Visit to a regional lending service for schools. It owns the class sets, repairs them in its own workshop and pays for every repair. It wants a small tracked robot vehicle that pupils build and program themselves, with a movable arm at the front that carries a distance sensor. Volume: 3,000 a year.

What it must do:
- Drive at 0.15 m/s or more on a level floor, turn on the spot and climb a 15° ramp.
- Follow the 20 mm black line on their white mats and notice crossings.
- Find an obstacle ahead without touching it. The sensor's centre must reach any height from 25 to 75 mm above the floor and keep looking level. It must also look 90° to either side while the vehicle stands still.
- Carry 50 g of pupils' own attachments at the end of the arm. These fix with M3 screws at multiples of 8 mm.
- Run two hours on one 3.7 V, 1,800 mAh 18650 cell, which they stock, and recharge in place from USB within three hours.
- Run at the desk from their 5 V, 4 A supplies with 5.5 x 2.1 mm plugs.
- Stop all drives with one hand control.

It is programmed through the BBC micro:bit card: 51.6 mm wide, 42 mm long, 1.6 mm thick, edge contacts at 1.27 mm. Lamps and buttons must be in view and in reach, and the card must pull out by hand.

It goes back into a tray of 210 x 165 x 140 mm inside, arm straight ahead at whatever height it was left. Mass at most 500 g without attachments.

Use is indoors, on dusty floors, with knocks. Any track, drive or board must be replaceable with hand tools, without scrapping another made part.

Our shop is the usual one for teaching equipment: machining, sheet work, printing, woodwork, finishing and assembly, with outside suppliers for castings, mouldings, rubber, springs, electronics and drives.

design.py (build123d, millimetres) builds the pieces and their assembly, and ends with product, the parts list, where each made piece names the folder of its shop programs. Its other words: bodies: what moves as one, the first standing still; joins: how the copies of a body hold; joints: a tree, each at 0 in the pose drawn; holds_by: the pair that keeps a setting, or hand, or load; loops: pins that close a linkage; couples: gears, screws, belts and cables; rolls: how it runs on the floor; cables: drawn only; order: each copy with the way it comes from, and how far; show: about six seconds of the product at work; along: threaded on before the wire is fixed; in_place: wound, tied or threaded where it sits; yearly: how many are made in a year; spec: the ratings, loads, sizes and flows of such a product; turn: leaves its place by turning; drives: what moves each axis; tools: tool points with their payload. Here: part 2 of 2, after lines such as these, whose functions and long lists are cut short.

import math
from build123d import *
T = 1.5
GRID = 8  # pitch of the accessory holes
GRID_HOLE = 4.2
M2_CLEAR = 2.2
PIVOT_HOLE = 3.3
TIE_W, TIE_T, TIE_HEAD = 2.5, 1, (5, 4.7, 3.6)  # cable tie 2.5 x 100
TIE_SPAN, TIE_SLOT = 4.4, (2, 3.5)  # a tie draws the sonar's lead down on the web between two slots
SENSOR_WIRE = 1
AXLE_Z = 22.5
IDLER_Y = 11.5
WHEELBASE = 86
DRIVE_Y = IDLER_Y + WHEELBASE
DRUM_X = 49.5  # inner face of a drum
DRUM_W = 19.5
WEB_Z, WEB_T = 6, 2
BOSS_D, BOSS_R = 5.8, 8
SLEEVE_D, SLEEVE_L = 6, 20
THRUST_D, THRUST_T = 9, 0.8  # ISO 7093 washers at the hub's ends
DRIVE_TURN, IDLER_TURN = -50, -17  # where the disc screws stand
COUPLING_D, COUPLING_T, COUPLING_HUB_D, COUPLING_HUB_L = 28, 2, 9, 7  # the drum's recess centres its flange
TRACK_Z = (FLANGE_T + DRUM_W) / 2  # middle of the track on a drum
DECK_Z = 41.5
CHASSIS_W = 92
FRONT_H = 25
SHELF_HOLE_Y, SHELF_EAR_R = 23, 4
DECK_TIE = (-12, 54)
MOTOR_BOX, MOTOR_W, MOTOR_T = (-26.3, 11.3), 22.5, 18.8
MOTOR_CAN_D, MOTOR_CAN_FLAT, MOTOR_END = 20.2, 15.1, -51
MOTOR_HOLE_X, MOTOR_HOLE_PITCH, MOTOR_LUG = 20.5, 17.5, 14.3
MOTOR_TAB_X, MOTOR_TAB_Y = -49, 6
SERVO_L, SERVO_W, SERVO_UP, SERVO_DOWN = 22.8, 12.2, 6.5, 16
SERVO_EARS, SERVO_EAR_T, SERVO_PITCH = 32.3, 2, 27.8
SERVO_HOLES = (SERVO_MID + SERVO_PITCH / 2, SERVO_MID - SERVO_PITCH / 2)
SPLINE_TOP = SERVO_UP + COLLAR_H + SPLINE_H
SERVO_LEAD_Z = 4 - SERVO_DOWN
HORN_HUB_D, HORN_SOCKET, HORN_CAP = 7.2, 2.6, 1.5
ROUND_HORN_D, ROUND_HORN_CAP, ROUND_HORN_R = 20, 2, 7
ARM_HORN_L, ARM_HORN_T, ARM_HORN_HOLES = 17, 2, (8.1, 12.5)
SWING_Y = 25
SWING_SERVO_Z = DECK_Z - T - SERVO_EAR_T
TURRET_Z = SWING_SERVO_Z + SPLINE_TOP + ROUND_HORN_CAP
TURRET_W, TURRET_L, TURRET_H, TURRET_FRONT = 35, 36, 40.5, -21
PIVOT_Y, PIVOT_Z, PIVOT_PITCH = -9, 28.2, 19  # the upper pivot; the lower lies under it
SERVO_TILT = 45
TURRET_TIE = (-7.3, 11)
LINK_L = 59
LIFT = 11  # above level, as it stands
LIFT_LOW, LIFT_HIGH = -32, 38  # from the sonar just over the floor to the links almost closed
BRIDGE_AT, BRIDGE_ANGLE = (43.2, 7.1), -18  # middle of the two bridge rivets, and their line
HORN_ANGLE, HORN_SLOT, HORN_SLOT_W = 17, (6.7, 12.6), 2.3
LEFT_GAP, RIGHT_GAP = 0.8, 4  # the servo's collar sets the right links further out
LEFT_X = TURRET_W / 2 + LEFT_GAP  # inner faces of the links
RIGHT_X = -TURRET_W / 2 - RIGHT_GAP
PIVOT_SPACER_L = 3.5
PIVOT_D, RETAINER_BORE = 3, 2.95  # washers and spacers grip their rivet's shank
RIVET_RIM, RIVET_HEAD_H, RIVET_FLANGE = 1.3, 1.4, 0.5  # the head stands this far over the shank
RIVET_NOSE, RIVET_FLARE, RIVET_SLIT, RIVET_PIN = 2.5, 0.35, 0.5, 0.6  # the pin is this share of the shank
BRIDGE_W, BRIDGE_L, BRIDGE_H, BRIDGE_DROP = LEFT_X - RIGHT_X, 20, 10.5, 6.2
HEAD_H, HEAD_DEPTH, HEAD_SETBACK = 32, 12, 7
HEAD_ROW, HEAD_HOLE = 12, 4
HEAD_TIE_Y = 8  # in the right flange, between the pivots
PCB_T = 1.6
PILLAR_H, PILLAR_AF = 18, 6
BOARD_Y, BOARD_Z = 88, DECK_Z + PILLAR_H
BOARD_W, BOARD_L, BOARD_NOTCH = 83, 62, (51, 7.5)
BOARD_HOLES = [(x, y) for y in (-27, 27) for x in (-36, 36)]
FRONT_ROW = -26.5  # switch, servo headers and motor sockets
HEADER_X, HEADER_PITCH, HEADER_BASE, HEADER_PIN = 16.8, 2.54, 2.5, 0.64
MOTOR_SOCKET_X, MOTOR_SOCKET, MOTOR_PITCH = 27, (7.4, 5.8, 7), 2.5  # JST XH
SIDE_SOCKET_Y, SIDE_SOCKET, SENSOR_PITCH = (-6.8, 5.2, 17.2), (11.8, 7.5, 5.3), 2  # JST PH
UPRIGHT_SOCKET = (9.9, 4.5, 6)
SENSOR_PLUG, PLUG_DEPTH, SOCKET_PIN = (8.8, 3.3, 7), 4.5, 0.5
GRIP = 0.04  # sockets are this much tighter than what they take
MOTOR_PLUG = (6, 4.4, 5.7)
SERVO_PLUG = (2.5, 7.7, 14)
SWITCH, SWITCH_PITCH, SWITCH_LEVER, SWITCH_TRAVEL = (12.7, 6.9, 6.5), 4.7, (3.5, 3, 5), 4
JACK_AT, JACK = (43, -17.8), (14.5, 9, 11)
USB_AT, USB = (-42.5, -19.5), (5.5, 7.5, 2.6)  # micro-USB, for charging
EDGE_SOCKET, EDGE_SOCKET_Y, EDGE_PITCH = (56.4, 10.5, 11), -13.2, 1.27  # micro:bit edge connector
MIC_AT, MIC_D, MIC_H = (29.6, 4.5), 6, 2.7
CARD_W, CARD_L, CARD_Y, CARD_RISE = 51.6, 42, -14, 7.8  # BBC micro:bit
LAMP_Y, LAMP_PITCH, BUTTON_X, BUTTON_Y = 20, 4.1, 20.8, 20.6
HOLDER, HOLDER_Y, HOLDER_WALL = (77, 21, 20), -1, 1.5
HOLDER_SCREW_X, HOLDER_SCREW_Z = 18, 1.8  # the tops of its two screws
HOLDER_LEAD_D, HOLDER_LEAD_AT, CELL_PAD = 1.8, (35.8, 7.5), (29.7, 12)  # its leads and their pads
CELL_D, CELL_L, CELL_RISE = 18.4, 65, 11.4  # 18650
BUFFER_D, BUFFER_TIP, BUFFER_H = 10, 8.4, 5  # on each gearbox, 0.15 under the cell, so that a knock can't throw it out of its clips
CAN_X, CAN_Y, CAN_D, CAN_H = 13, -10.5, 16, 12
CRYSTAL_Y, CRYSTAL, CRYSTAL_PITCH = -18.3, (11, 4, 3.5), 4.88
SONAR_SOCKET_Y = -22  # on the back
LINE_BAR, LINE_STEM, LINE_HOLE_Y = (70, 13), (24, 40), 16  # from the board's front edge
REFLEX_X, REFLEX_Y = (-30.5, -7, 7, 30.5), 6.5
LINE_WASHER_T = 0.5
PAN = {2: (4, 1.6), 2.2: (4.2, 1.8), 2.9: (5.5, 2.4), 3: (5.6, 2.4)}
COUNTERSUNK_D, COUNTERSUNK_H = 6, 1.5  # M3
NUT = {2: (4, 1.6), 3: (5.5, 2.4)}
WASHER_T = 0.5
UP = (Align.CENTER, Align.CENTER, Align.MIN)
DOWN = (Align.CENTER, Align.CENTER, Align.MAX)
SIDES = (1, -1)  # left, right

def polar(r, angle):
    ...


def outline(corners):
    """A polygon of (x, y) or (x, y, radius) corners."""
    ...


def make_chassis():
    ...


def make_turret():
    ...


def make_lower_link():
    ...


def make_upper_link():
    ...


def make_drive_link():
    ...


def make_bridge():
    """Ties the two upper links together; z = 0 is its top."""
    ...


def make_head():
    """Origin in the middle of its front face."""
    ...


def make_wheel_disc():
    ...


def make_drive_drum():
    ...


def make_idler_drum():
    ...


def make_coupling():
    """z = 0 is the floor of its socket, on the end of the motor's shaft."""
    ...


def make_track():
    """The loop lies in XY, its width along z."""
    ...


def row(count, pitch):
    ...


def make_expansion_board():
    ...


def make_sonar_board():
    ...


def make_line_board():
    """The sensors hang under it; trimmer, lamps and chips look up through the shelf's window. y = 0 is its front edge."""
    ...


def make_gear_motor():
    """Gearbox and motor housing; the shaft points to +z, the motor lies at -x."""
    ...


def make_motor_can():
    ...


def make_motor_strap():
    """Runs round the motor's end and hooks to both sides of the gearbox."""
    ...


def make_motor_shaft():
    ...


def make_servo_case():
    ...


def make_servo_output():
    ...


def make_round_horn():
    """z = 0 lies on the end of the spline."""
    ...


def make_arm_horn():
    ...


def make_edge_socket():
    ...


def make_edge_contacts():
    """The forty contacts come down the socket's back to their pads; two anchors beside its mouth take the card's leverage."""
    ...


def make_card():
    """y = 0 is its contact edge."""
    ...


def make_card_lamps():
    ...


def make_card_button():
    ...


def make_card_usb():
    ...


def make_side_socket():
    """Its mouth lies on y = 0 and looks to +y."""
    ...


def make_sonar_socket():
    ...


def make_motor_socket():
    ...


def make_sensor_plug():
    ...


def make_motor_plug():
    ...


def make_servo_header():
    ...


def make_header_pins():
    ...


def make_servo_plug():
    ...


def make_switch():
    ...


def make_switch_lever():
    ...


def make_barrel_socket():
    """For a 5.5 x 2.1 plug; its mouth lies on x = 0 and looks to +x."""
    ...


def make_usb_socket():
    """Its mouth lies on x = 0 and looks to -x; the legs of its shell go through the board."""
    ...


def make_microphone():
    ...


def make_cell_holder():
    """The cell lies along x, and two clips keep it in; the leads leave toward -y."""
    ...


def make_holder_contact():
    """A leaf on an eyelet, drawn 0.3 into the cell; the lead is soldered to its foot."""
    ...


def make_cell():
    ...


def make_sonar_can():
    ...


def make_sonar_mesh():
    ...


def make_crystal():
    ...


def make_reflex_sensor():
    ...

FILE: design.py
# ---------------------------------------------------------------- bought fasteners

def make_screw(d, length, pointed=False):
    """Pan head with a cross recess; it bears on z = 0."""
    head, high = PAN[d]
    tip, lead = (0.1 * d, 0.8 * d) if pointed else (0.38 * d, 0.12 * d)
    with BuildPart() as screw:
        with BuildSketch(Plane.XZ):
            with BuildLine():
                Polyline((0.3 * head, high), (0, high), (0, -length), (tip, -length), (d / 2, lead - length), (d / 2, 0), (head / 2, 0), (head / 2, 0.42 * high))
                RadiusArc((head / 2, 0.42 * high), (0.3 * head, high), -0.75 * high)
            make_face()
        revolve(axis=Axis.Z)
        with Locations((0, 0, high)):
            with PolarLocations(0, 2, angular_range=180):
                Box(0.54 * head, 0.13 * head, 1.2 * high, mode=Mode.SUBTRACT)
    return screw.part


def make_countersunk_screw(length):
    """M3 with a slot; z = 0 is the top of its head."""
    with BuildPart() as screw:
        with BuildSketch(Plane.XZ):
            add(outline([(0, 0), (COUNTERSUNK_D / 2, 0), (1.5, -COUNTERSUNK_H), (1.5, 0.3 - length), (1.2, -length), (0, -length)]))
        revolve(axis=Axis.Z)
        Box(0.8, COUNTERSUNK_D, 0.7, align=DOWN, mode=Mode.SUBTRACT)
    return screw.part


def make_nut(d, locking=False):
    flats, high = NUT[d]
    with BuildPart() as nut:
        with BuildSketch():
            RegularPolygon(flats / 2, 6, major_radius=False)
        extrude(amount=high)
        with BuildSketch(Plane.XZ):
            add(outline([(0, 0), (flats / 2, 0), (flats / 2 + 1, 0.6), (flats / 2 + 1, high - 0.6), (flats / 2, high), (0, high)]))
        revolve(axis=Axis.Z, mode=Mode.INTERSECT)
        if locking:
            with Locations((0, 0, high)):
                Cone(2.6, 2.2, 1.6, align=UP)
        Hole(d / 2)
    return nut.part


def make_ring(bore, d, length):
    """A washer, spacer or sleeve."""
    with BuildPart() as ring:
        Cylinder(d / 2, length, align=UP)
        Hole(bore / 2)
    return ring.part


def make_pillar():
    with BuildPart() as pillar:
        with BuildSketch():
            RegularPolygon(PILLAR_AF / 2, 6, major_radius=False)
        extrude(amount=PILLAR_H)
        Hole(1.5)
    return pillar.part


def make_rivet(d, hole, grip):
    """Body of a nylon push rivet, as set. It goes in straight; its pin then spreads the four legs, which fill the last sheet's hole
    and flare behind it. The shank is d across, and the flange bears on z = 0."""
    r, flange, end = d / 2, d / 2 + RIVET_RIM - 0.3, -grip - RIVET_NOSE
    with BuildPart() as rivet:
        with BuildSketch(Plane.XZ):
            add(outline([(RIVET_PIN * r, RIVET_FLANGE), (RIVET_PIN * r, end), (hole / 2, end), (hole / 2 + RIVET_FLARE, -grip - 0.8),
                         (hole / 2 + RIVET_FLARE, -grip - 0.1), (hole / 2, -grip), (r, T - grip), (r, 0), (flange, 0), (flange, RIVET_FLANGE)]))
        revolve(axis=Axis.Z)
        with Locations((0, 0, end)):
            with PolarLocations(0, 2, angular_range=180):
                Box(2 * hole, RIVET_SLIT, RIVET_NOSE + T, align=UP, mode=Mode.SUBTRACT)
    return rivet.part


def make_rivet_pin(d, grip):
    """Pushed home, it fills the body from end to end, so that the legs can't close."""
    r, head, end = (RIVET_PIN * d + GRIP) / 2, d / 2 + RIVET_RIM, -grip - RIVET_NOSE
    with BuildPart() as pin:
        with BuildSketch(Plane.XZ):
            with BuildLine():
                Polyline((0, RIVET_HEAD_H), (0, end), (r, end), (r, RIVET_FLANGE), (head, RIVET_FLANGE))
                TangentArc((0, RIVET_HEAD_H), (head, RIVET_FLANGE), tangent=(1, 0))
            make_face()
        revolve(axis=Axis.Z)
    return pin.part


def make_cable_tie():
    """Drawn tight round a web of sheet, whose face is z = 0, and the lead that lies on it along y; its tail is cut off."""
    top, high, (head_l, head_w, head_h) = SENSOR_WIRE, SENSOR_WIRE + T, TIE_HEAD
    with BuildPart() as tie:
        with BuildSketch(Plane.XZ):
            with Locations((0, top - high / 2)):
                RectangleRounded(TIE_SPAN + 2 * TIE_T, high + 2 * TIE_T, TIE_T)
                Rectangle(TIE_SPAN, high, mode=Mode.SUBTRACT)
        extrude(amount=TIE_W / 2, both=True)
        with Locations(((TIE_SPAN + TIE_T) / 2, 0, top)):
            Box(*TIE_HEAD, align=UP)
        # the pawl's pocket, with the tail in it
        with BuildSketch(Plane(((TIE_SPAN + TIE_T) / 2, 0, top + head_h))):
            Rectangle(head_l - 1.6, head_w - 1.6)
            Rectangle(TIE_T, TIE_W, mode=Mode.SUBTRACT)
        extrude(amount=0.8 - head_h, mode=Mode.SUBTRACT)
    return tie.part


def make_cell_buffer():
    """A stick-on rubber foot; its adhesive face is z = 0."""
    with BuildPart() as buffer:
        Cone(BUFFER_TIP / 2, BUFFER_D / 2, BUFFER_H, align=DOWN)
    return buffer.part


# ---------------------------------------------------------------- places

def facing(at, z, x=None):
    """A frame at a point with its z axis, and perhaps its x axis, given."""
    return Plane(origin=at, z_dir=z, x_dir=x).location


def spot(place, *point):
    return [round(v, 2) for v in (place * Pos(*point)).position]


def axle(side, x, y, turn=0):
    """z points outward along an axle; x to the rear, then turned up by turn."""
    return facing((side * x, y, AXLE_Z), (side, 0, 0), (0, *polar(1, turn)))


FLIP = Rot(180, 0, 0)
WALL_X = CHASSIS_W / 2
DECK = Pos(0, 0, DECK_Z)
MOTORS = [axle(s, WALL_X - T, DRIVE_Y) for s in SIDES]
DRIVES = [axle(s, DRUM_X, DRIVE_Y, DRIVE_TURN) for s in SIDES]
IDLERS = [axle(s, DRUM_X, IDLER_Y, IDLER_TURN) for s in SIDES]
SWING_SERVO = Pos(0, SWING_Y, SWING_SERVO_Z) * Rot(0, 0, -90)
TURRET = Pos(0, SWING_Y, TURRET_Z)
LIFT_Y, LIFT_Z = SWING_Y + PIVOT_Y, TURRET_Z + PIVOT_Z
LOWER_Z = LIFT_Z - PIVOT_PITCH
REACH, RISE = polar(LINK_L, LIFT)
TIP_Y = LIFT_Y - REACH
LIFT_SERVO = facing((T - TURRET_W / 2 + SERVO_UP, LIFT_Y, LIFT_Z), (-1, 0, 0), (0, *polar(1, 180 - SERVO_TILT)))


def link_at(x, z):
    """The frame of a link whose face toward +x lies at x."""
    return facing((x, LIFT_Y, z), (-1, 0, 0), (0, -REACH, RISE))


ARM_HORN = link_at(T - TURRET_W / 2 + SERVO_UP - SPLINE_TOP, LIFT_Z) * Rot(0, 0, HORN_ANGLE)
BRIDGE_LINE = Location(BRIDGE_AT, BRIDGE_ANGLE)
BRIDGE = link_at((LEFT_X + RIGHT_X) / 2, LIFT_Z) * BRIDGE_LINE * facing((0, BRIDGE_DROP, 0), (0, 1, 0), (0, 0, 1))
HEAD = Pos(0, TIP_Y - HEAD_SETBACK, LIFT_Z + RISE - PIVOT_PITCH / 2)
SONAR = HEAD * facing((0, 0, -HEAD_ROW), (0, -1, 0), (1, 0, 0))
SONAR_SOCKET = SONAR * Pos(0, SONAR_SOCKET_Y) * FLIP
BOARD = Pos(0, BOARD_Y, BOARD_Z)
PARTS = BOARD * Pos(0, 0, PCB_T)
HOLDER_AT = BOARD * Pos(0, HOLDER_Y) * FLIP
CARD = PARTS * Pos(0, CARD_Y, CARD_RISE)
LINE = Pos(0, SHELF_HOLE_Y - LINE_HOLE_Y, DECK_Z - FRONT_H - LINE_WASHER_T - PCB_T)
SIDE_SOCKETS = [PARTS * Location((s * BOARD_W / 2, y), -90 * s) for s in SIDES for y in SIDE_SOCKET_Y] + [LINE * Pos(0, LINE_STEM[1], PCB_T)]
IN_SIDE_SOCKET = facing((0, -PLUG_DEPTH, SIDE_SOCKET[2] / 2), (0, 1, 0), (-1, 0, 0))
SENSOR_PLUGS = [SIDE_SOCKETS[k] * IN_SIDE_SOCKET for k in (6, 2, 3)] + [SONAR_SOCKET * Pos(0, 0, UPRIGHT_SOCKET[2] - PLUG_DEPTH)]
MOTOR_SOCKETS = [PARTS * Pos(s * MOTOR_SOCKET_X, FRONT_ROW) for s in SIDES]
MOTOR_PLUGS = [p * Pos(0, 0, MOTOR_SOCKET[2] - PLUG_DEPTH) for p in MOTOR_SOCKETS]
HEADERS = [PARTS * Pos(s * HEADER_X, FRONT_ROW) for s in SIDES]
SERVO_PLUGS = [HEADERS[1] * Pos(x, 0, HEADER_BASE) for x in (HEADER_PITCH, 0)]
LEFT_PIVOTS = [(LIFT_Y, LIFT_Z), (LIFT_Y, LOWER_Z), (TIP_Y, LIFT_Z + RISE), (TIP_Y, LOWER_Z + RISE)]
RIGHT_PIVOTS = LEFT_PIVOTS[1:]
TIES = [HEAD * facing((T - TURRET_W / 2, HEAD_TIE_Y, 0), (1, 0, 0), (0, 0, -1)), TURRET * Pos(*TURRET_TIE, T), DECK * Pos(*DECK_TIE)]

if __name__ == "__main__":
    drive_drum, idler_drum, coupling, disc, track = make_drive_drum(), make_idler_drum(), make_coupling(), make_wheel_disc(), make_track()
    gear_motor, motor_can, motor_strap, motor_shaft = make_gear_motor(), make_motor_can(), make_motor_strap(), make_motor_shaft()
    servo_case, servo_output, lower_link = make_servo_case(), make_servo_output(), make_lower_link()
    side_socket, sensor_plug, motor_socket, motor_plug = make_side_socket(), make_sensor_plug(), make_motor_socket(), make_motor_plug()
    header, header_pins, servo_plug, contact = make_servo_header(), make_header_pins(), make_servo_plug(), make_holder_contact()
    button, can, mesh, reflex, pillar = make_card_button(), make_sonar_can(), make_sonar_mesh(), make_reflex_sensor(), make_pillar()
    m2x4, m2x6, m2x10 = (make_screw(2, length) for length in (4, 6, 10))
    m3x8, m3x25, m3x30 = (make_screw(3, length) for length in (8, 25, 30))
    hub_screw, drum_screw, holder_screw = make_screw(2.2, 9.5, True), make_screw(2.9, 9.5, True), make_countersunk_screw(8)
    m2_nut, m3_nut, lock_nut = make_nut(2), make_nut(3), make_nut(3, True)
    washer, thrust_washer, sleeve = make_ring(3.2, 7, WASHER_T), make_ring(3.2, THRUST_D, THRUST_T), make_ring(3.2, SLEEVE_D, SLEEVE_L)
    pivot_washer, spacer = make_ring(RETAINER_BORE, 7, WASHER_T), make_ring(RETAINER_BORE, 6, PIVOT_SPACER_L)
    ear_spacer, tie, buffer = make_ring(M2_CLEAR, 4, SERVO_UP - SERVO_EAR_T), make_cable_tie(), make_cell_buffer()
    short_rivet, long_rivet = (make_rivet(PIVOT_D, PIVOT_HOLE, 2 * T + gap) for gap in (LEFT_GAP, RIGHT_GAP))
    short_pin, long_pin = (make_rivet_pin(PIVOT_D, 2 * T + gap) for gap in (LEFT_GAP, RIGHT_GAP))
    # spread by its pin, a bridge rivet fills both holes and draws link and bridge together
    bridge_rivet, bridge_pin = make_rivet(GRID_HOLE, GRID_HOLE, 2 * T), make_rivet_pin(GRID_HOLE, 2 * T)
    left, right = (1, 0, 0), (-1, 0, 0)
    motor_holes = [m * Pos(-MOTOR_HOLE_X, y) for m in MOTORS for y in row(2, MOTOR_HOLE_PITCH)]
    bridge_holes = [link_at(x, LIFT_Z) * BRIDGE_LINE * Pos(u, 0) * way for x, way in ((LEFT_X + T, FLIP), (RIGHT_X - T, Pos())) for u in row(2, GRID)]
    assembly = Compound(children=[
        DECK * make_chassis(),  # Chassis-1
        *[m * gear_motor for m in MOTORS],  # Gear motor
        *[m * motor_can for m in MOTORS],  # Motor can
        *[m * motor_strap for m in MOTORS],  # Motor strap
        *[Pos(s * (WALL_X - T - MOTOR_T + BUFFER_D / 2), BOARD_Y + HOLDER_Y, AXLE_Z + MOTOR_W / 2) * FLIP * buffer for s in SIDES],  # Cell buffer
        *[axle(s, WALL_X - T, DRIVE_Y, DRIVE_TURN) * motor_shaft for s in SIDES],  # Motor shaft
        *[p * Pos(0, 0, T) * m3x25 for p in motor_holes],  # Motor screw
        *[p * Pos(0, 0, -MOTOR_T) * FLIP * lock_nut for p in motor_holes],  # Motor nut
        *[d * Pos(0, 0, WEB_Z - COUPLING_T) * coupling for d in DRIVES],  # Coupling
        *[d * drive_drum for d in DRIVES],  # Drive drum
        *[d * Pos(0, s * BOSS_R, WEB_Z - COUPLING_T) * FLIP * drum_screw for d in DRIVES for s in SIDES],  # Coupling screw
        *[d * Pos(0, 0, WEB_Z + WEB_T) * hub_screw for d in DRIVES],  # Hub screw
        *[i * idler_drum for i in IDLERS],  # Idler drum
        *[axle(s, WALL_X + THRUST_T, IDLER_Y) * sleeve for s in SIDES],  # Idler sleeve
        *[axle(s, WALL_X + x, IDLER_Y) * thrust_washer for s in SIDES for x in (0, THRUST_T + SLEEVE_L)],  # Idler washer
        *[axle(s, WALL_X + 2 * THRUST_T + SLEEVE_L, IDLER_Y) * m3x30 for s in SIDES],  # Idler screw
        *[axle(s, WALL_X - T, IDLER_Y) * FLIP * lock_nut for s in SIDES],  # Idler nut
        *[axle(s, DRUM_X + TRACK_Z, IDLER_Y + WHEELBASE / 2) * track for s in SIDES],  # Track
        *[w * Pos(0, 0, DRUM_W) * disc for w in DRIVES + IDLERS],  # Wheel disc
        *[w * Pos(s * BOSS_R, 0, DRUM_W + T) * drum_screw for w in DRIVES + IDLERS for s in SIDES],  # Disc screw
        *[p * servo_case for p in (SWING_SERVO, LIFT_SERVO)],  # Servo
        *[p * servo_output for p in (SWING_SERVO, ARM_HORN * Pos(0, 0, -SPLINE_TOP))],  # Servo output
        *[SWING_SERVO * Pos(x, 0) * FLIP * m2x6 for x in SERVO_HOLES],  # Swing servo screw
        *[LIFT_SERVO * Pos(x, 0, SERVO_UP + T) * m2x10 for x in SERVO_HOLES],  # Lift servo screw
        *[LIFT_SERVO * Pos(x, 0, SERVO_EAR_T) * ear_spacer for x in SERVO_HOLES],  # Ear spacer
        *[SWING_SERVO * Pos(x, 0, SERVO_EAR_T + T) * Rot(0, 0, 90) * m2_nut for x in SERVO_HOLES],  # Servo nut
        *[LIFT_SERVO * Pos(x, 0) * FLIP * Rot(0, 0, 90) * m2_nut for x in SERVO_HOLES],  # Servo nut
        SWING_SERVO * Pos(0, 0, SPLINE_TOP) * make_round_horn(),  # Round horn-1
        ARM_HORN * make_arm_horn(),  # Arm horn-1
        *[p * m2x6 for p in (TURRET, ARM_HORN * Pos(0, 0, HORN_CAP))],  # Spline screw
        TURRET * make_turret(),  # Turret-1
        *[TURRET * Pos(*polar(ROUND_HORN_R, a), T) * m2x4 for a in range(0, 360, 90)],  # Turret screw
        link_at(RIGHT_X, LIFT_Z) * make_drive_link(),  # Drive link-1
        *[link_at(RIGHT_X, LIFT_Z) * Pos(*polar(r, HORN_ANGLE)) * FLIP * m2x6 for r in ARM_HORN_HOLES],  # Horn screw
        *[ARM_HORN * Pos(r, 0, HORN_CAP) * Rot(0, 0, 90) * m2_nut for r in ARM_HORN_HOLES],  # Horn nut
        link_at(LEFT_X + T, LIFT_Z) * make_upper_link(),  # Upper link-1
        *[link_at(x, LOWER_Z) * lower_link for x in (LEFT_X + T, RIGHT_X)],  # Lower link
        BRIDGE * make_bridge(),  # Bridge-1
        *[p * bridge_rivet for p in bridge_holes],  # Bridge rivet
        *[p * bridge_pin for p in bridge_holes],  # Bridge rivet pin
        *[facing((LEFT_X + T, *p), left) * short_rivet for p in LEFT_PIVOTS],  # Short rivet
        *[facing((LEFT_X + T, *p), left) * short_pin for p in LEFT_PIVOTS],  # Short rivet pin
        *[facing((TURRET_W / 2, *p), left) * pivot_washer for p in LEFT_PIVOTS],  # Pivot washer
        *[facing((RIGHT_X - T, *p), right) * long_rivet for p in RIGHT_PIVOTS],  # Long rivet
        *[facing((RIGHT_X - T, *p), right) * long_pin for p in RIGHT_PIVOTS],  # Long rivet pin
        *[facing((-TURRET_W / 2 - 0.25, *p), right) * spacer for p in RIGHT_PIVOTS],  # Pivot spacer
        HEAD * make_head(),  # Head-1
        SONAR * make_sonar_board(),  # Sonar board-1
        *[SONAR * Pos(s * CAN_X, CAN_Y, PCB_T) * can for s in SIDES],  # Sonar can
        *[SONAR * Pos(s * CAN_X, CAN_Y, PCB_T + CAN_H - 1.5) * mesh for s in SIDES],  # Sonar mesh
        SONAR * Pos(0, CRYSTAL_Y, PCB_T) * make_crystal(),  # Crystal-1
        SONAR_SOCKET * make_sonar_socket(),  # Sonar socket-1
        *[SONAR * Pos(s * GRID, 0, PCB_T) * m3x8 for s in SIDES],  # Sonar screw
        *[SONAR * Pos(s * GRID, 0, -T) * FLIP * lock_nut for s in SIDES],  # Sonar nut
        LINE * make_line_board(),  # Line board-1
        *[LINE * Pos(x, REFLEX_Y) * FLIP * reflex for x in REFLEX_X],  # Reflex sensor
        *[LINE * Pos(s * GRID, LINE_HOLE_Y) * FLIP * m3x8 for s in SIDES],  # Line screw
        *[LINE * Pos(s * GRID, LINE_HOLE_Y, PCB_T) * washer for s in SIDES],  # Line washer
        *[LINE * Pos(s * GRID, LINE_HOLE_Y, PCB_T + LINE_WASHER_T + T) * Rot(0, 0, 90) * m3_nut for s in SIDES],  # Line nut
        *[Pos(x, BOARD_Y + y, DECK_Z) * pillar for x, y in BOARD_HOLES],  # Pillar
        *[Pos(x, BOARD_Y + y, DECK_Z - T) * FLIP * m3x8 for x, y in BOARD_HOLES],  # Pillar screw
        *[PARTS * Pos(x, y) * m3x8 for x, y in BOARD_HOLES],  # Board screw
        BOARD * make_expansion_board(),  # Expansion board-1
        PARTS * Pos(0, EDGE_SOCKET_Y) * make_edge_socket(),  # Edge socket-1
        PARTS * Pos(0, EDGE_SOCKET_Y) * make_edge_contacts(),  # Edge contacts-1
        *[p * side_socket for p in SIDE_SOCKETS],  # Side socket
        *[p * motor_socket for p in MOTOR_SOCKETS],  # Motor socket
        *[p * header for p in HEADERS],  # Servo header
        *[p * header_pins for p in HEADERS],  # Header pins
        PARTS * Pos(0, FRONT_ROW) * make_switch(),  # Switch-1
        PARTS * Pos(-SWITCH_TRAVEL / 2, FRONT_ROW, SWITCH[2]) * make_switch_lever(),  # Switch lever-1
        PARTS * Pos(*JACK_AT) * make_barrel_socket(),  # Barrel socket-1
        PARTS * Pos(*USB_AT) * make_usb_socket(),  # USB socket-1
        PARTS * Pos(*MIC_AT) * make_microphone(),  # Microphone-1
        HOLDER_AT * make_cell_holder(),  # Cell holder-1
        *[HOLDER_AT * Rot(0, 0, a) * contact for a in (0, 180)],  # Holder contact
        *[HOLDER_AT * Pos(s * HOLDER_SCREW_X, 0, HOLDER_SCREW_Z) * holder_screw for s in SIDES],  # Holder screw
        *[PARTS * Pos(s * HOLDER_SCREW_X, HOLDER_Y) * m3_nut for s in SIDES],  # Holder nut
        HOLDER_AT * facing((CELL_L / 2, 0, CELL_RISE), right) * make_cell(),  # Cell-1
        CARD * make_card(),  # Card-1
        CARD * Pos(0, LAMP_Y, PCB_T) * make_card_lamps(),  # Card lamps-1
        *[CARD * Pos(s * BUTTON_X, BUTTON_Y, PCB_T) * button for s in SIDES],  # Card button
        CARD * Pos(0, CARD_L - 1.5) * make_card_usb(),  # Card USB socket-1
        *[p * sensor_plug for p in SENSOR_PLUGS],  # Sensor plug
        *[p * motor_plug for p in MOTOR_PLUGS],  # Motor plug
        *[p * servo_plug for p in SERVO_PLUGS],  # Servo plug
        *[p * tie for p in TIES],  # Cable tie
    ])


def copies(name, *numbers):
    return [f"{name}-{n}" for n in numbers]


def rivets(name, *numbers):
    return copies(name, *numbers) + copies(f"{name} pin", *numbers)


def tapped(d, pitch, start, end):
    return {"male": False, "d": d, "pitch": pitch, "from": list(start), "to": list(end)}


def made(folder, material, finish):
    return {"folder": folder, "material": material, "finish": finish}


def unit(name, material, finish, grams, **more):
    return {"bought": name, "material": material, "finish": finish, "grams": grams, **more}


def wheel_set(k):
    """What turns with drive drum k and with idler drum k."""
    drive = [f"{n}-{k}" for n in ("Motor shaft", "Coupling", "Drive drum", "Hub screw", "Wheel disc")]
    drive += copies("Coupling screw", 2 * k - 1, 2 * k) + copies("Disc screw", 2 * k - 1, 2 * k)
    return drive, [f"Idler drum-{k}", f"Wheel disc-{k + 2}", *copies("Disc screw", 2 * k + 3, 2 * k + 4)]


def put(names, way, travel):
    return {"put": [names] if isinstance(names, str) else names, "from": list(way), "travel": travel}


def wheel_steps(k, side):
    out, back = (side, 0, 0), (-side, 0, 0)
    return [
        put([f"Gear motor-{k}", f"Motor can-{k}", f"Motor strap-{k}", f"Motor shaft-{k}"], back, 12) | {"path": [[-12 * side, 0, 0], [0, 0, -45]]},
        put(f"Cell buffer-{k}", (0, 0, 1), 15),
        put(copies("Motor screw", 2 * k - 1, 2 * k), out, 30), put(copies("Motor nut", 2 * k - 1, 2 * k), back, 8),
        {"group": f"drive wheel {k}", "steps": [{"put": [f"Drive drum-{k}"]}, put(f"Coupling-{k}", back, 15),
                                                put(copies("Coupling screw", 2 * k - 1, 2 * k), back, 15)]},
        put(f"@drive wheel {k}", out, 20), put(f"Hub screw-{k}", out, 25),
        {"group": f"idler {k}", "steps": [{"put": [f"Idler screw-{k}"]}, put(f"Idler washer-{2 * k}", back, 35), put(f"Idler sleeve-{k}", back, 35),
                                          put(f"Idler drum-{k}", back, 40), put(f"Idler washer-{2 * k - 1}", back, 15)]},
        put(f"@idler {k}", out, 20), put(f"Idler nut-{k}", back, 10),
        {"put": [f"Track-{k}"], "in_place": "opened"},  # the closed loop is stretched over both drums from the outer side
        put(copies("Wheel disc", k, k + 2), out, 10), put(copies("Disc screw", 2 * k - 1, 2 * k, 2 * k + 3, 2 * k + 4), out, 15)]


def link_steps(link, pivots, way):
    """A link takes its rivets and, on their shanks, its washers or spacers; it goes on with them as one, and the pins are pushed home."""
    steps = [{"put": [link]}, put([rivet for rivet, _ in pivots], way, 15), put([ring for _, ring in pivots], [-v for v in way], 15)]
    pins = [rivet.replace("-", " pin-") for rivet, _ in pivots]
    return [{"group": f"{link} with rivets", "steps": steps}, put(f"@{link} with rivets", way, 15), put(pins, way, 15)]


LEFT_PINS = [(f"Short rivet-{k}", f"Pivot washer-{k}") for k in (1, 2, 3, 4)]
RIGHT_PINS = [(f"Long rivet-{k}", f"Pivot spacer-{k}") for k in (1, 2, 3)]
SHEET, WHITE = "aluminium 5052-H32", "white paint"
GEAR_MOTOR = "TT gear motor 1:90, 3-6 V, 110 rpm, 0.13 N m and 1 A at stall"
SERVO = "hobby servo micro 13 g, metal gears, 4.8-6 V, 0.18 N m and 0.8 A at stall"
MICROBIT = "BBC micro:bit controller card, 3.3 V"
EDGE = "micro:bit edge socket, 40 contacts at 1.27, right angle"
HEADER = "pin header 3x3, 2.54 mm pitch, straight, 3 A"
SLIDE = "slide switch SPDT, 12.7 x 6.9, 4 mm travel, 6 A"
CRADLE = "battery holder 1 x 18650, 77 x 21 x 20, two countersunk holes 36 apart, leads 0.75 mm2, 3.7 V"
SHORT_RIVET = "nylon push rivet with spreading pin, 3 mm, grip 3 to 4"
LONG_RIVET = "nylon push rivet with spreading pin, 3 mm, grip 6 to 7"
BRIDGE_RIVET = "nylon push rivet with spreading pin, 4 mm, grip 2.5 to 3.5"
TRANSDUCER = "ultrasonic transducer 16 mm, 40 kHz"
ABOVE, BELOW, LEFT, RIGHT, AHEAD, BEHIND = (0, 0, 1), (0, 0, -1), (1, 0, 0), (-1, 0, 0), (0, -1, 0), (0, 1, 0)
X_AXIS = [1, 0, 0]


def lead(colours, d, way):
    """Wires side by side along a way of (body, point, direction in which they lie across); its first two and last two points set the ends' directions."""
    points = [Vector(*p) for _, p, _ in way]
    ahead = [(b - a).normalized() for a, b in zip(points, points[1:])]
    along = [ahead[0]] * 2 + [(a + b).normalized() for a, b in zip(ahead[1:], ahead[2:-1])] + [ahead[-1]] * 2
    return [{"d": d, "finish": colour,
             "through": [[body, [round(v, 2) for v in p + Vector(*across).normalized() * shift], [round(v, 2) for v in t]]
                         for (body, _, across), p, t in zip(way, points, along)]}
            for colour, shift in zip(colours, row(len(colours), d + 0.05))]


def motor_lead(k, side, x):
    """From the tabs, up between the deck and the cell holder, and over the board's front edge at x."""
    tab, plug = spot(MOTORS[k], MOTOR_TAB_X, 0, -(MOTOR_T + MOTOR_CAN_FLAT) / 2 - 2), MOTOR_PLUGS[k]
    way = [("frame", tab, ABOVE), ("frame", (side * 22.5, 51.5, AXLE_Z), ABOVE), ("frame", (side * 19, 60, 26), (1, 0, 1)), ("frame", (x, 71, 35), LEFT),
           ("frame", (x, 74.7, 41), LEFT), ("frame", (x, 71, 47.5), LEFT), ("frame", (x, 60, 51), LEFT), ("frame", (x, 54.5, 59), LEFT),
           ("frame", ((2 * x + side * MOTOR_SOCKET_X) / 3, 51.5, 72), LEFT), ("frame", (side * (MOTOR_SOCKET_X - 2), 57, 77), LEFT), *plug_end(plug, MOTOR_PLUG[2], LEFT)]
    wires = lead(["black plastic"] * 2, 1.2, way)
    for wire, s in zip(wires, (-1, 1)):  # the two wires part to reach their tabs
        wire["through"][0][1][2], wire["through"][1][1][2] = AXLE_Z + s * MOTOR_TAB_Y, AXLE_Z + s * (MOTOR_TAB_Y - 1)
    return wires


def plug_end(plug, length, across):
    return [("frame", spot(plug, 0, 0, length + 3), across), ("frame", spot(plug, 0, 0, length), across)]


def in_tie(body, tie, across):
    return [(body, spot(tie, 0, y, SENSOR_WIRE / 2), across) for y in row(2, TIE_W + 1)]


def cell_lead(side, colour):
    """From a contact's foot, through the holder's rear wall and up into its pad."""
    (x, z), (pad_x, pad_y) = HOLDER_LEAD_AT, CELL_PAD
    points = [(x, HOLDER_Y, -z), (x, HOLDER_Y + HOLDER[1] / 2 + 0.5, -z), (x - 2.5, pad_y + 3.5, -z), (pad_x, pad_y + 1.5, -4.5), (pad_x, pad_y, -1), (pad_x, pad_y, 0)]
    return lead([colour], HOLDER_LEAD_D, [("frame", spot(BOARD, side * x, y, z), LEFT) for x, y, z in points])


SERVO_WIRES, SENSOR_WIRES = ["#6b3a1e plastic", "#d8321e plastic", "#f08a1e plastic"], ["black plastic"] * 4
# Rails, all on the expansion board:
#   cell 3.7 V, 0.9 A on average and 7.6 A for a moment when all four drives stall on a half-used cell: two leads of 0.75 mm2,
#     10 A fuse, guard against a reversed cell, protection that trips from 9 A, step-up converter
#   barrel socket 5 V, 4 A: 5 A fuse, and a guard that stays open for a reversed plug or one above 5.6 V; a plug shuts the converter down
#   5 V, 3.8 A at most, from either of these through the slide switch (6 A), which is the stop and cuts all drives:
#     H-bridge, servo headers, colour lamps, buzzer, 3.3 V regulator
#   3.3 V, 0.3 A: PWM chip, microphone, side sockets, and the card behind a diode, so that its own USB lead feeds nothing else
#   USB 5 V, 1 A: charger, 2.5 h for a flat cell
# Loads:
#   gear motors, 0.85 A each at stall: TB6612 H-bridge, XH sockets, two wires of 0.25 mm2 each
#   swing and lift servos, 0.8 A each at stall, with their own drivers and potentiometers: PCA9685, right header, three wires each
#   line sensor, 70 mA: I2C on the rear left side socket, four wires
#   sonar, 15 mA: I2C on the front right side socket, four wires
CABLES = [
    *lead(SERVO_WIRES[::-1], 1.1, [  # swing servo
        ("frame", spot(SWING_SERVO, SERVO_W / 2, 0, SERVO_LEAD_Z), ABOVE), ("frame", spot(SWING_SERVO, SERVO_W / 2 + 2, 0, SERVO_LEAD_Z), ABOVE),
        ("frame", (5, 12, 26), ABOVE), ("frame", (11, 18, 28), ABOVE), ("frame", (12, 45, 33), (-1, 0, 1)), ("frame", (13, 69, 32), RIGHT),
        ("frame", (23, 78.5, 36.5), BEHIND), ("frame", (35, 79.5, 35.5), BEHIND), ("frame", (39.9, 80.5, 39.5), BEHIND), ("frame", (40.2, 80.5, 50), BEHIND),
        ("frame", (40.2, 73, 55), (0, 0.3, 1)), ("frame", (33, 67, 55), ABOVE), ("frame", (24, 57, 53), ABOVE), ("frame", (13, 52.5, 56), ABOVE),
        ("frame", (0, 53, 62), (0.5, 0, 1)), ("frame", (-15, 53, 68), (1, 0, 1)), ("frame", (-19, 51, 80), LEFT), ("frame", (-18, 56.5, 85), (1, -0.4, -0.4)),
        *plug_end(SERVO_PLUGS[1], SERVO_PLUG[2], (0.4, -1, 0))]),
    *lead(SERVO_WIRES, 1.1, [  # lift servo, with slack for the swing behind the turret; it rises behind the swing servo's lead, clear of the horn
        ("turret", spot(LIFT_SERVO, SERVO_W / 2, 0, SERVO_LEAD_Z), LEFT), ("turret", spot(LIFT_SERVO, SERVO_W / 2 + 1, 0, SERVO_LEAD_Z), LEFT),
        ("turret", (2.5, 10.8, 93.5), LEFT), ("turret", (2.5, 18, 94), LEFT), ("turret", (3, 29, 82), LEFT), ("turret", (9, 42, 69), LEFT),
        ("turret", (14, 45, 54), (1, 1, 0)), ("turret", (11, 46, 45), BEHIND), ("frame", (2, 49, 47), BEHIND), ("frame", (-9, 54.5, 57), (-1, 0.3, 0)),
        ("frame", (-12, 55, 70), RIGHT), ("frame", (-11, 54, 81), RIGHT), ("frame", (-12.5, 57, 86), (-1, 0.2, 0.4)),
        *plug_end(SERVO_PLUGS[0], SERVO_PLUG[2], (-0.4, 1, 0))]),
    *motor_lead(0, 1, 16), *motor_lead(1, -1, -22),
    *cell_lead(1, "black plastic"), *cell_lead(-1, "#d8321e plastic"),

    *lead(SENSOR_WIRES, SENSOR_WIRE, [  # line sensor
        *plug_end(SENSOR_PLUGS[0], SENSOR_PLUG[2], LEFT)[::-1], ("frame", (2, 72, 19), LEFT), ("frame", (12, 96, 28), LEFT), ("frame", (18, 100.3, 40), LEFT),
        ("frame", (25, 101, 46.5), (1, -1, -1)), ("frame", (42, 102, 48), AHEAD), ("frame", (50, 104, 53), AHEAD), ("frame", (51, 105, 60), AHEAD),
        *plug_end(SENSOR_PLUGS[1], SENSOR_PLUG[2], AHEAD)]),
    # sonar: tied to head, turret and deck, so that no move pulls at a plug. The lift needs 84 of the 90 along the arm;
    # the swing needs 53 of the 58 in the loop behind the turret, which can't reach a track
    *lead(SENSOR_WIRES, SENSOR_WIRE, [
        *[("head", p, across) for _, p, across in plug_end(SENSOR_PLUGS[3], SENSOR_PLUG[2], LEFT)[::-1]],
        ("head", (0, -33, 56), LEFT), ("head", (0, -40, 66), LEFT), ("head", (0, -45, 76), LEFT), ("head", (-3.5, -46, 82), (1, 0, 1)),
        ("head", (-11, -46.3, 84.3), ABOVE), *in_tie("head", TIES[0], ABOVE), ("head", (-14, -32, 81), (0, 0.5, 1)),
        ("turret", (-11, -27, 64), (-1, 0.5, 0.3)), ("turret", (-8, -15, 57), RIGHT), ("turret", (-7.3, 2, 58.5), RIGHT), ("turret", (-7.3, 25, 59), RIGHT), *in_tie("turret", TIES[1], RIGHT),
        ("turret", (-10.5, 45, 56), (-1, -0.7, 0.5)), ("frame", (-18, 47.5, 53), (0, -1, 1)), ("frame", (-26, 45, 50), (0.6, -0.4, 1)),
        ("frame", (-27, 38, 46.5), (0.7, 0.3, 0.7)), ("frame", (-20, 36, 44), (0, 1, 0.5)), ("frame", (-13, 42, 42.8), (-1, 0.4, 0)),
        *in_tie("frame", TIES[2], RIGHT), ("frame", (-16, 64.5, 43), (-1, -1, 0)), ("frame", (-27, 68.5, 44.5), AHEAD), ("frame", (-38, 69, 48), AHEAD),
        ("frame", (-47, 72, 54), AHEAD), ("frame", (-51, 78, 60), AHEAD), *plug_end(SENSOR_PLUGS[2], SENSOR_PLUG[2], AHEAD)]),
]

product = {
    "name": "Tracked micro:bit robot with a parallel-link arm",
    "yearly": 3000,
    "pieces": {
        "Chassis": made("chassis", SHEET, WHITE),
        "Turret": made("turret", SHEET, WHITE),
        "Lower link": made("lower_link", SHEET, WHITE),
        "Upper link": made("upper_link", SHEET, WHITE),
        "Drive link": made("drive_link", SHEET, WHITE),
        "Bridge": made("bridge", SHEET, WHITE),
        "Head": made("head", SHEET, WHITE),
        "Wheel disc": made("wheel_disc", SHEET, WHITE),
        "Drive drum": made("drive_drum", "ABS", "black plastic"),
        "Idler drum": made("idler_drum", "ABS", "black plastic"),
        "Coupling": made("coupling", "acetal (POM)", "white plastic"),
        "Track": made("track", "rubber NR", "black rubber"),
        "Expansion board": made("expansion_board", "FR4", "white plastic"),
        "Sonar board": made("sonar_board", "FR4", "black plastic"),
        "Line board": made("line_board", "FR4", "black plastic"),
        "Gear motor": unit(GEAR_MOTOR, "abs", "black plastic", 11.5),
        "Motor can": unit(GEAR_MOTOR, "zinc steel", "zinc steel", 17),
        "Motor strap": unit(GEAR_MOTOR, "pc", "clear", 0.3, flexible=True),
        "Motor shaft": unit(GEAR_MOTOR, "nylon", "white plastic", 0.8),
        "Servo": unit(SERVO, "pa6, glass-filled", "black plastic", 12.7),
        "Servo output": unit(SERVO, "brass", "brass", 0.9, threads=[tapped(2, 0.4, (0, 0, SPLINE_TOP), (0, 0, SPLINE_TOP - 6))]),
        "Round horn": unit("round servo horn 20 mm, 21 teeth, 4 x M2", "aluminium", "aluminium", 1.8,
                           threads=[tapped(2, 0.4, (*polar(ROUND_HORN_R, a), ROUND_HORN_CAP), (*polar(ROUND_HORN_R, a), 0)) for a in range(0, 360, 90)]),
        "Arm horn": unit("one-armed servo horn, 21 teeth, holes for M2", "pom", "white plastic", 0.4),
        "Card": unit(MICROBIT, "FR4", "black plastic", 7.6),
        "Card lamps": unit(MICROBIT, "epoxy", "#ff3020 plastic", 0.1),
        "Card button": unit(MICROBIT, "pa6", "#4a3430 plastic", 0.3),
        "Card USB socket": unit(MICROBIT, "stainless steel", "nickel", 0.3),
        "Edge socket": unit(EDGE, "pbt", "black plastic", 6),
        "Edge contacts": unit(EDGE, "phosphor bronze", "tin", 0.42),
        "Side socket": unit("JST PH socket, 4 poles, right angle, 2 A", "pa6", "white plastic", 0.5),
        "Sonar socket": unit("JST PH socket, 4 poles, upright, 2 A", "pa6", "white plastic", 0.3),
        "Sensor plug": unit("JST PH plug, 4 poles, 2 A", "pa6", "white plastic", 0.2),
        "Motor socket": unit("JST XH socket, 2 poles, upright, 3 A", "pa6", "white plastic", 0.3),
        "Motor plug": unit("JST XH plug, 2 poles, 3 A", "pa6", "white plastic", 0.2),
        "Servo header": unit(HEADER, "pbt", "black plastic", 0.2),
        "Header pins": unit(HEADER, "brass", "tin", 0.4),
        "Servo plug": unit("servo plug, 3 poles, 2.54 mm, 3 A", "pbt", "black plastic", 0.4),
        "Switch": unit(SLIDE, "zinc steel", "zinc steel", 1.5),
        "Switch lever": unit(SLIDE, "pom", "black plastic", 0.2),
        "Barrel socket": unit("DC barrel socket 5.5 x 2.1 PJ-102AH, for boards, switched, 24 V 5 A", "pbt", "black plastic", 1.6),
        "USB socket": unit("micro-USB socket for boards, shell legs through the board, 5 V 1.8 A", "stainless steel", "nickel", 0.3),
        "Microphone": unit("electret microphone 6 x 2.7, surface mount", "aluminium", "dark grey paint", 0.2),
        "Cell holder": unit(CRADLE, "PP", "black plastic", 7),
        "Holder contact": unit(CRADLE, "phosphor bronze", "brass", 0.4, flexible=True),
        "Cell": {"bought": "CELL 18650", "finish": "black plastic", "grams": 43},  # lithium-ion, 3.7 V, 1800 mAh
        "Cell buffer": {"bought": "FOOT 10x5"},
        "Sonar can": unit(TRANSDUCER, "aluminium", "aluminium", 2.2),
        "Sonar mesh": unit(TRANSDUCER, "steel mesh", "black paint", 0.1),
        "Crystal": unit("quartz crystal 8 MHz, HC-49 surface mount", "nickel silver", "nickel", 0.5),
        "Reflex sensor": unit("infrared reflex sensor TCRT5000", "pc", "black plastic", 0.3),
        "Pillar": unit("hexagon standoff M3 x 18, female-female, nylon", "pa6", "black plastic", 0.5, threads=[tapped(3, 0.5, (0, 0, 0), (0, 0, PILLAR_H))]),
        "Idler sleeve": unit("aluminium round spacer M3 x 20, plain, outside 6", "aluminium", "aluminium", 1.1),
        "Pivot spacer": unit("self-retaining round spacer M3 x 3.5, outside 6, nylon", "pa6", "white plastic", 0.08),
        "Ear spacer": unit("round spacer M2 x 4.5, bore 2.2, outside 4, nylon", "pa6", "black plastic", 0.05),
        "Short rivet": unit(SHORT_RIVET, "pa6", "white plastic", 0.04, flexible=True),
        "Short rivet pin": unit(SHORT_RIVET, "pa6", "white plastic", 0.03),
        "Long rivet": unit(LONG_RIVET, "pa6", "white plastic", 0.06, flexible=True),
        "Long rivet pin": unit(LONG_RIVET, "pa6", "white plastic", 0.04),
        "Bridge rivet": unit(BRIDGE_RIVET, "pa6", "white plastic", 0.07, flexible=True),
        "Bridge rivet pin": unit(BRIDGE_RIVET, "pa6", "white plastic", 0.05),
        "Pivot washer": unit("nylon retaining washer M3, 7 x 0.5", "pa6", "white plastic", 0.02),
        "Cable tie": unit("cable tie 2.5 x 100, nylon, 80 N", "nylon", "black plastic", 0.1, flexible=True),
        "Line washer": {"bought": "NYLON M3"},
        "Idler washer": unit("large or penny washer ISO7093 M3, 9 x 0.8, zinc steel", "zinc steel", "zinc steel", 0.35),
        "Idler screw": {"bought": "ISO7045 M3x30"},
        **{name: {"bought": "ISO10511 M3"} for name in ("Idler nut", "Motor nut", "Sonar nut")},
        # nylon, because the heads lie under the cell
        "Holder screw": unit("nylon countersunk screw M3 x 8", "pa6", "black plastic", 0.08,
                             threads=[{"male": True, "d": 3, "pitch": 0.5, "from": [0, 0, -COUNTERSUNK_H], "to": [0, 0, -8]}]),
        "Holder nut": unit("nylon hexagon nut M3", "pa6", "black plastic", 0.05, threads=[tapped(3, 0.5, (0, 0, 0), (0, 0, NUT[3][1]))]),
        "Motor screw": {"bought": "ISO7045 M3x25"},
        **{name: {"bought": "ISO7045 M3x8"} for name in ("Pillar screw", "Board screw", "Sonar screw", "Line screw")},
        # the plain nuts and the screws in horn and splines get a weak thread locker that is safe on plastics
        "Line nut": {"bought": "ISO4032 M3"},
        **{name: {"bought": "ISO7045 M2x6"} for name in ("Swing servo screw", "Spline screw", "Horn screw")},
        "Lift servo screw": {"bought": "ISO7045 M2x10"},
        "Turret screw": {"bought": "ISO7045 M2x4"},
        **{name: {"bought": "ISO4032 M2"} for name in ("Servo nut", "Horn nut")},
        **{name: {"bought": "TAPPING 2.9x9.5"} for name in ("Disc screw", "Coupling screw")},
        "Hub screw": {"bought": "TAPPING 2.2x9.5"},
    },
    "bodies": {
        "frame": ["Chassis-1"],
        "left drive wheel": wheel_set(1)[0], "left idler wheel": wheel_set(1)[1],
        "right drive wheel": wheel_set(2)[0], "right idler wheel": wheel_set(2)[1],
        "turret": ["Turret-1", "Servo output-1", "Round horn-1", "Spline screw-1", *copies("Turret screw", 1, 2, 3, 4), "Servo-2",
                   *copies("Lift servo screw", 1, 2), *copies("Ear spacer", 1, 2), *copies("Servo nut", 3, 4),
                   *rivets("Short rivet", 1, 2), *copies("Pivot washer", 1, 2), *rivets("Long rivet", 1), "Pivot spacer-1", "Cable tie-2"],
        "upper arm": ["Drive link-1", "Upper link-1", "Bridge-1", *rivets("Bridge rivet", 1, 2, 3, 4), "Servo output-2", "Arm horn-1",
                      "Spline screw-2", *copies("Horn screw", 1, 2), *copies("Horn nut", 1, 2)],
        "left lower link": ["Lower link-1"], "right lower link": ["Lower link-2"],
        "head": ["Head-1", *rivets("Short rivet", 3, 4), *copies("Pivot washer", 3, 4), *rivets("Long rivet", 2, 3), *copies("Pivot spacer", 2, 3),
                 "Sonar board-1", *copies("Sonar can", 1, 2), *copies("Sonar mesh", 1, 2), "Crystal-1", "Sonar socket-1", "Sensor plug-4",
                 *copies("Sonar screw", 1, 2), *copies("Sonar nut", 1, 2), "Cable tie-1"],
        "switch lever": ["Switch lever-1"],
    },
    "joins": [
        *[[c, "Expansion board-1", "solder"] for c in ("Edge contacts-1", *copies("Side socket", *range(1, 7)), *copies("Motor socket", 1, 2),
                                                       *copies("Header pins", 1, 2), "Switch-1", "Barrel socket-1", "USB socket-1", "Microphone-1")],
        *[[c, "Sonar board-1", "solder"] for c in (*copies("Sonar can", 1, 2), "Crystal-1", "Sonar socket-1")],
        *[[c, "Line board-1", "solder"] for c in (*copies("Reflex sensor", 1, 2, 3, 4), "Side socket-7")],
        *[[c, "Card-1", "solder"] for c in ("Card lamps-1", *copies("Card button", 1, 2), "Card USB socket-1")],
        *[[f"Header pins-{k}", f"Servo header-{k}", "press"] for k in (1, 2)],
        ["Cell-1", "Cell holder-1", "snap"],
        *[[f"Cell buffer-{k}", f"Gear motor-{k}", "glue"] for k in (1, 2)],
        *[[f"Cable tie-{k}", sheet, "tie"] for k, sheet in enumerate(("Head-1", "Turret-1", "Chassis-1"), 1)],
        ["Card-1", "Edge socket-1", "press"],
        *[[f"Sensor plug-{k}", socket, "press"] for k, socket in enumerate((*copies("Side socket", 7, 3, 4), "Sonar socket-1"), 1)],
        *[[f"Motor plug-{k}", f"Motor socket-{k}", "press"] for k in (1, 2)],
        *[[plug, "Header pins-2", "press"] for plug in copies("Servo plug", 1, 2)],
        # a pivot's rivet is fast in the sheet behind which its legs flare, and the link turns on its plain shank
        *[[ring, rivet, "press"] for rivet, ring in LEFT_PINS + RIGHT_PINS],
        *[[rivet, "Turret-1", "snap"] for rivet in ("Short rivet-1", "Short rivet-2", "Long rivet-1")],
        *[[rivet, "Head-1", "snap"] for rivet in ("Short rivet-3", "Short rivet-4", "Long rivet-2", "Long rivet-3")],
        *[[rivet, "Bridge-1", "snap"] for rivet in copies("Bridge rivet", 1, 2, 3, 4)],
        *[[f"{kind} rivet pin-{k + 1}", f"{kind} rivet-{k + 1}", "press"] for kind, count in (("Short", 4), ("Long", 3), ("Bridge", 4)) for k in range(count)],
    ],
    "joints": [
        *[{"name": f"{name} {wheel}", "type": "hinge", "on": "frame", "moves": f"{name} {wheel} wheel", "at": [s * (DRUM_X + TRACK_Z), y, AXLE_Z], "axis": X_AXIS}
          for name, s in (("left", 1), ("right", -1)) for wheel, y in (("drive", DRIVE_Y), ("idler", IDLER_Y))],
        # the controller keeps a lowered arm from swinging into the tracks: each range holds with the other joint as drawn
        {"name": "swing", "type": "hinge", "on": "frame", "moves": "turret", "at": [0, SWING_Y, TURRET_Z], "axis": [0, 0, 1], "range": [-90, 90]},
        {"name": "lift", "type": "hinge", "on": "turret", "moves": "upper arm", "at": [RIGHT_X, LIFT_Y, LIFT_Z], "axis": [-1, 0, 0], "range": [LIFT_LOW - LIFT, LIFT_HIGH - LIFT]},
        {"name": "head pivot", "type": "hinge", "on": "upper arm", "moves": "head", "at": [0, TIP_Y, LIFT_Z + RISE], "axis": X_AXIS},
        {"name": "left lower pivot", "type": "hinge", "on": "turret", "moves": "left lower link", "at": [LEFT_X, LIFT_Y, LOWER_Z], "axis": X_AXIS},
        {"name": "right lower pivot", "type": "hinge", "on": "turret", "moves": "right lower link", "at": [RIGHT_X, LIFT_Y, LOWER_Z], "axis": X_AXIS},
        {"name": "power", "type": "slide", "on": "frame", "moves": "switch lever", "at": spot(PARTS, 0, FRONT_ROW, SWITCH[2]), "axis": X_AXIS,
         "range": [0, SWITCH_TRAVEL], "holds_by": ["Switch-1", "Switch lever-1"]},
    ],
    "loops": [{"between": [link, "head"], "at": [x, TIP_Y, LOWER_Z + RISE], "axis": X_AXIS} for link, x in (("left lower link", LEFT_X), ("right lower link", RIGHT_X))],
    "couples": [{"follows": f"{name} idler", "drive": f"{name} drive", "between": [f"Idler drum-{k}", f"Drive drum-{k}"], "belt": f"Track-{k}"}
                for k, name in ((1, "left"), (2, "right"))],
    "rolls": {"along": [0, -1, 0],
              "wheels": [["left drive", "Wheel disc-1"], ["right drive", "Wheel disc-2"], ["left idler", "Wheel disc-3"], ["right idler", "Wheel disc-4"]]},
    "drives": [
        # at 5 V: the gear motors give 0.11 N m at stall and 92 rpm free; a third of the stall torque is for steady use
        *[{"joint": f"{name} drive", "by": [f"Gear motor-{k}", f"Motor shaft-{k}"], "rated": 0.036, "peak": 0.11, "speed": 550} for k, name in ((1, "left"), (2, "right"))],
        *[{"joint": joint, "by": [f"Servo-{k}", f"Servo output-{k}"], "rated": 0.06, "peak": 0.18, "speed": 600} for k, joint in ((1, "swing"), (2, "lift"))],
    ],
    "tools": [{"on": "Head-1", "at": spot(HEAD, 0, 0, 0), "payload_kg": 0.05}],
    "cables": CABLES,
    "order": [
        {"put": ["Chassis-1"]},
        {"put": ["Servo-1", "Servo output-1"], "turn": {"at": [SERVO_W / 2, SWING_Y, DECK_Z - T], "axis": [0, 1, 0], "angle": -90}, "path": [[0, 0, -1], [0, 30, 0], [0, 0, -45]]},
        put(copies("Swing servo screw", 1, 2), BELOW, 35), put(copies("Servo nut", 1, 2), ABOVE, 15),
        put(copies("Pillar screw", 1, 2, 3, 4), BELOW, 35), put(copies("Pillar", 1, 2, 3, 4), ABOVE, 10),
        *wheel_steps(1, 1), *wheel_steps(2, -1),
        *[{"put": [f"Line nut-{k}"], "path": [[0, 0, 0.3], [0, -10, 0], [0, 0, -25]]} for k in (1, 2)],
        {"group": "line sensor", "steps": [{"put": ["Line board-1"]}, put(copies("Reflex sensor", 1, 2, 3, 4), BELOW, 10),
                                           put([*copies("Line washer", 1, 2), "Side socket-7"], ABOVE, 10)]},
        put("@line sensor", BELOW, 25), put(copies("Line screw", 1, 2), BELOW, 20),
        put("Round horn-1", ABOVE, 10), put("Spline screw-1", ABOVE, 10), put("Turret-1", ABOVE, 10), put(copies("Turret screw", 1, 2, 3, 4), ABOVE, 45),
        {"put": ["Servo-2", "Servo output-2"], "path": [[8, 0, 0], [0, 0, 40]]},
        put(copies("Ear spacer", 1), (0, -1, 1), 15), put(copies("Ear spacer", 2), (0, 1, -0.2), 20),
        put(copies("Lift servo screw", 1, 2), RIGHT, 20),
        {"put": ["Servo nut-3"], "path": [[7, 0, 0], [0, -15, 15]]}, {"put": ["Servo nut-4"], "path": [[7, 0, 0], [0, 20, 0]]},
        {"group": "driven link", "steps": [{"put": ["Drive link-1"]}, put("Arm horn-1", RIGHT, 10),
                                           *[step for k in (1, 2) for step in (put(f"Horn screw-{k}", LEFT, 10), put(f"Horn nut-{k}", RIGHT, 10))],
                                           put("Long rivet-2", RIGHT, 15), put("Pivot spacer-2", LEFT, 15)]},
        put("@driven link", RIGHT, 15), put("Spline screw-2", RIGHT, 10),
        put("Bridge-1", ABOVE, 25), put(copies("Bridge rivet", 3, 4), RIGHT, 10), put(copies("Bridge rivet pin", 3, 4), RIGHT, 10),
        {"group": "sonar head", "steps": [{"put": ["Sonar board-1"]}, put([*copies("Sonar can", 1, 2), *copies("Sonar mesh", 1, 2), "Crystal-1"], AHEAD, 10),
                                          put("Sonar socket-1", BEHIND, 10), put("Head-1", BEHIND, 10),
                                          put(copies("Sonar screw", 1, 2), AHEAD, 20), put(copies("Sonar nut", 1, 2), BEHIND, 15)]},
        put("@sonar head", LEFT, 15), put("Long rivet pin-2", RIGHT, 15),  # onto the drive link's rivet
        *link_steps("Lower link-2", RIGHT_PINS[::2], RIGHT), *link_steps("Lower link-1", LEFT_PINS[1::2], LEFT), *link_steps("Upper link-1", LEFT_PINS[::2], LEFT),
        put(copies("Bridge rivet", 1, 2), LEFT, 12), put(copies("Bridge rivet pin", 1, 2), LEFT, 12),
        {"put": copies("Cable tie", 1, 2, 3), "in_place": "tied"},  # round the sonar's lead
        {"group": "controller", "steps": [
            {"put": ["Expansion board-1"]}, put(["Edge socket-1", "Edge contacts-1"], ABOVE, 15),
            put([*copies("Side socket", 1, 3, 4, 6), *copies("Motor socket", 1, 2), "Microphone-1"], ABOVE, 15),
            put([*copies("Side socket", 2, 5), "Barrel socket-1", "USB socket-1"], ABOVE, 15),
            put([*copies("Servo header", 1, 2), *copies("Header pins", 1, 2)], ABOVE, 15), put(["Switch-1", "Switch lever-1"], ABOVE, 15),
            put(["Cell holder-1", *copies("Holder contact", 1, 2)], BELOW, 10), put(copies("Holder screw", 1, 2), BELOW, 30),
            put(copies("Holder nut", 1, 2), ABOVE, 15), put("Cell-1", BELOW, 25),
            put(["Card-1", "Card lamps-1", *copies("Card button", 1, 2), "Card USB socket-1"], BEHIND, 50)]},
        put("@controller", ABOVE, 60), put(copies("Board screw", 1, 2, 3, 4), ABOVE, 25),
        put([*copies("Motor plug", 1, 2), "Servo plug-1"], ABOVE, 15), put("Servo plug-2", ABOVE, 15),
        put(copies("Sensor plug", 1, 4), BEHIND, 10), put("Sensor plug-2", LEFT, 10), put("Sensor plug-3", RIGHT, 10),
    ],
    "show": [
        {"move": {"roll": 150}, "seconds": 1.5},
        {"move": {"lift": 25, "swing": 60}, "seconds": 1},
        {"move": {"swing": -60}, "seconds": 1.5},
        {"move": {"swing": 0, "lift": -30}, "seconds": 1},
        {"move": {"lift": 0, "roll": 0}, "seconds": 1.5},
    ],
    "spec": {"grams": 410, "volts": 3.7, "run_hours": 2},
}
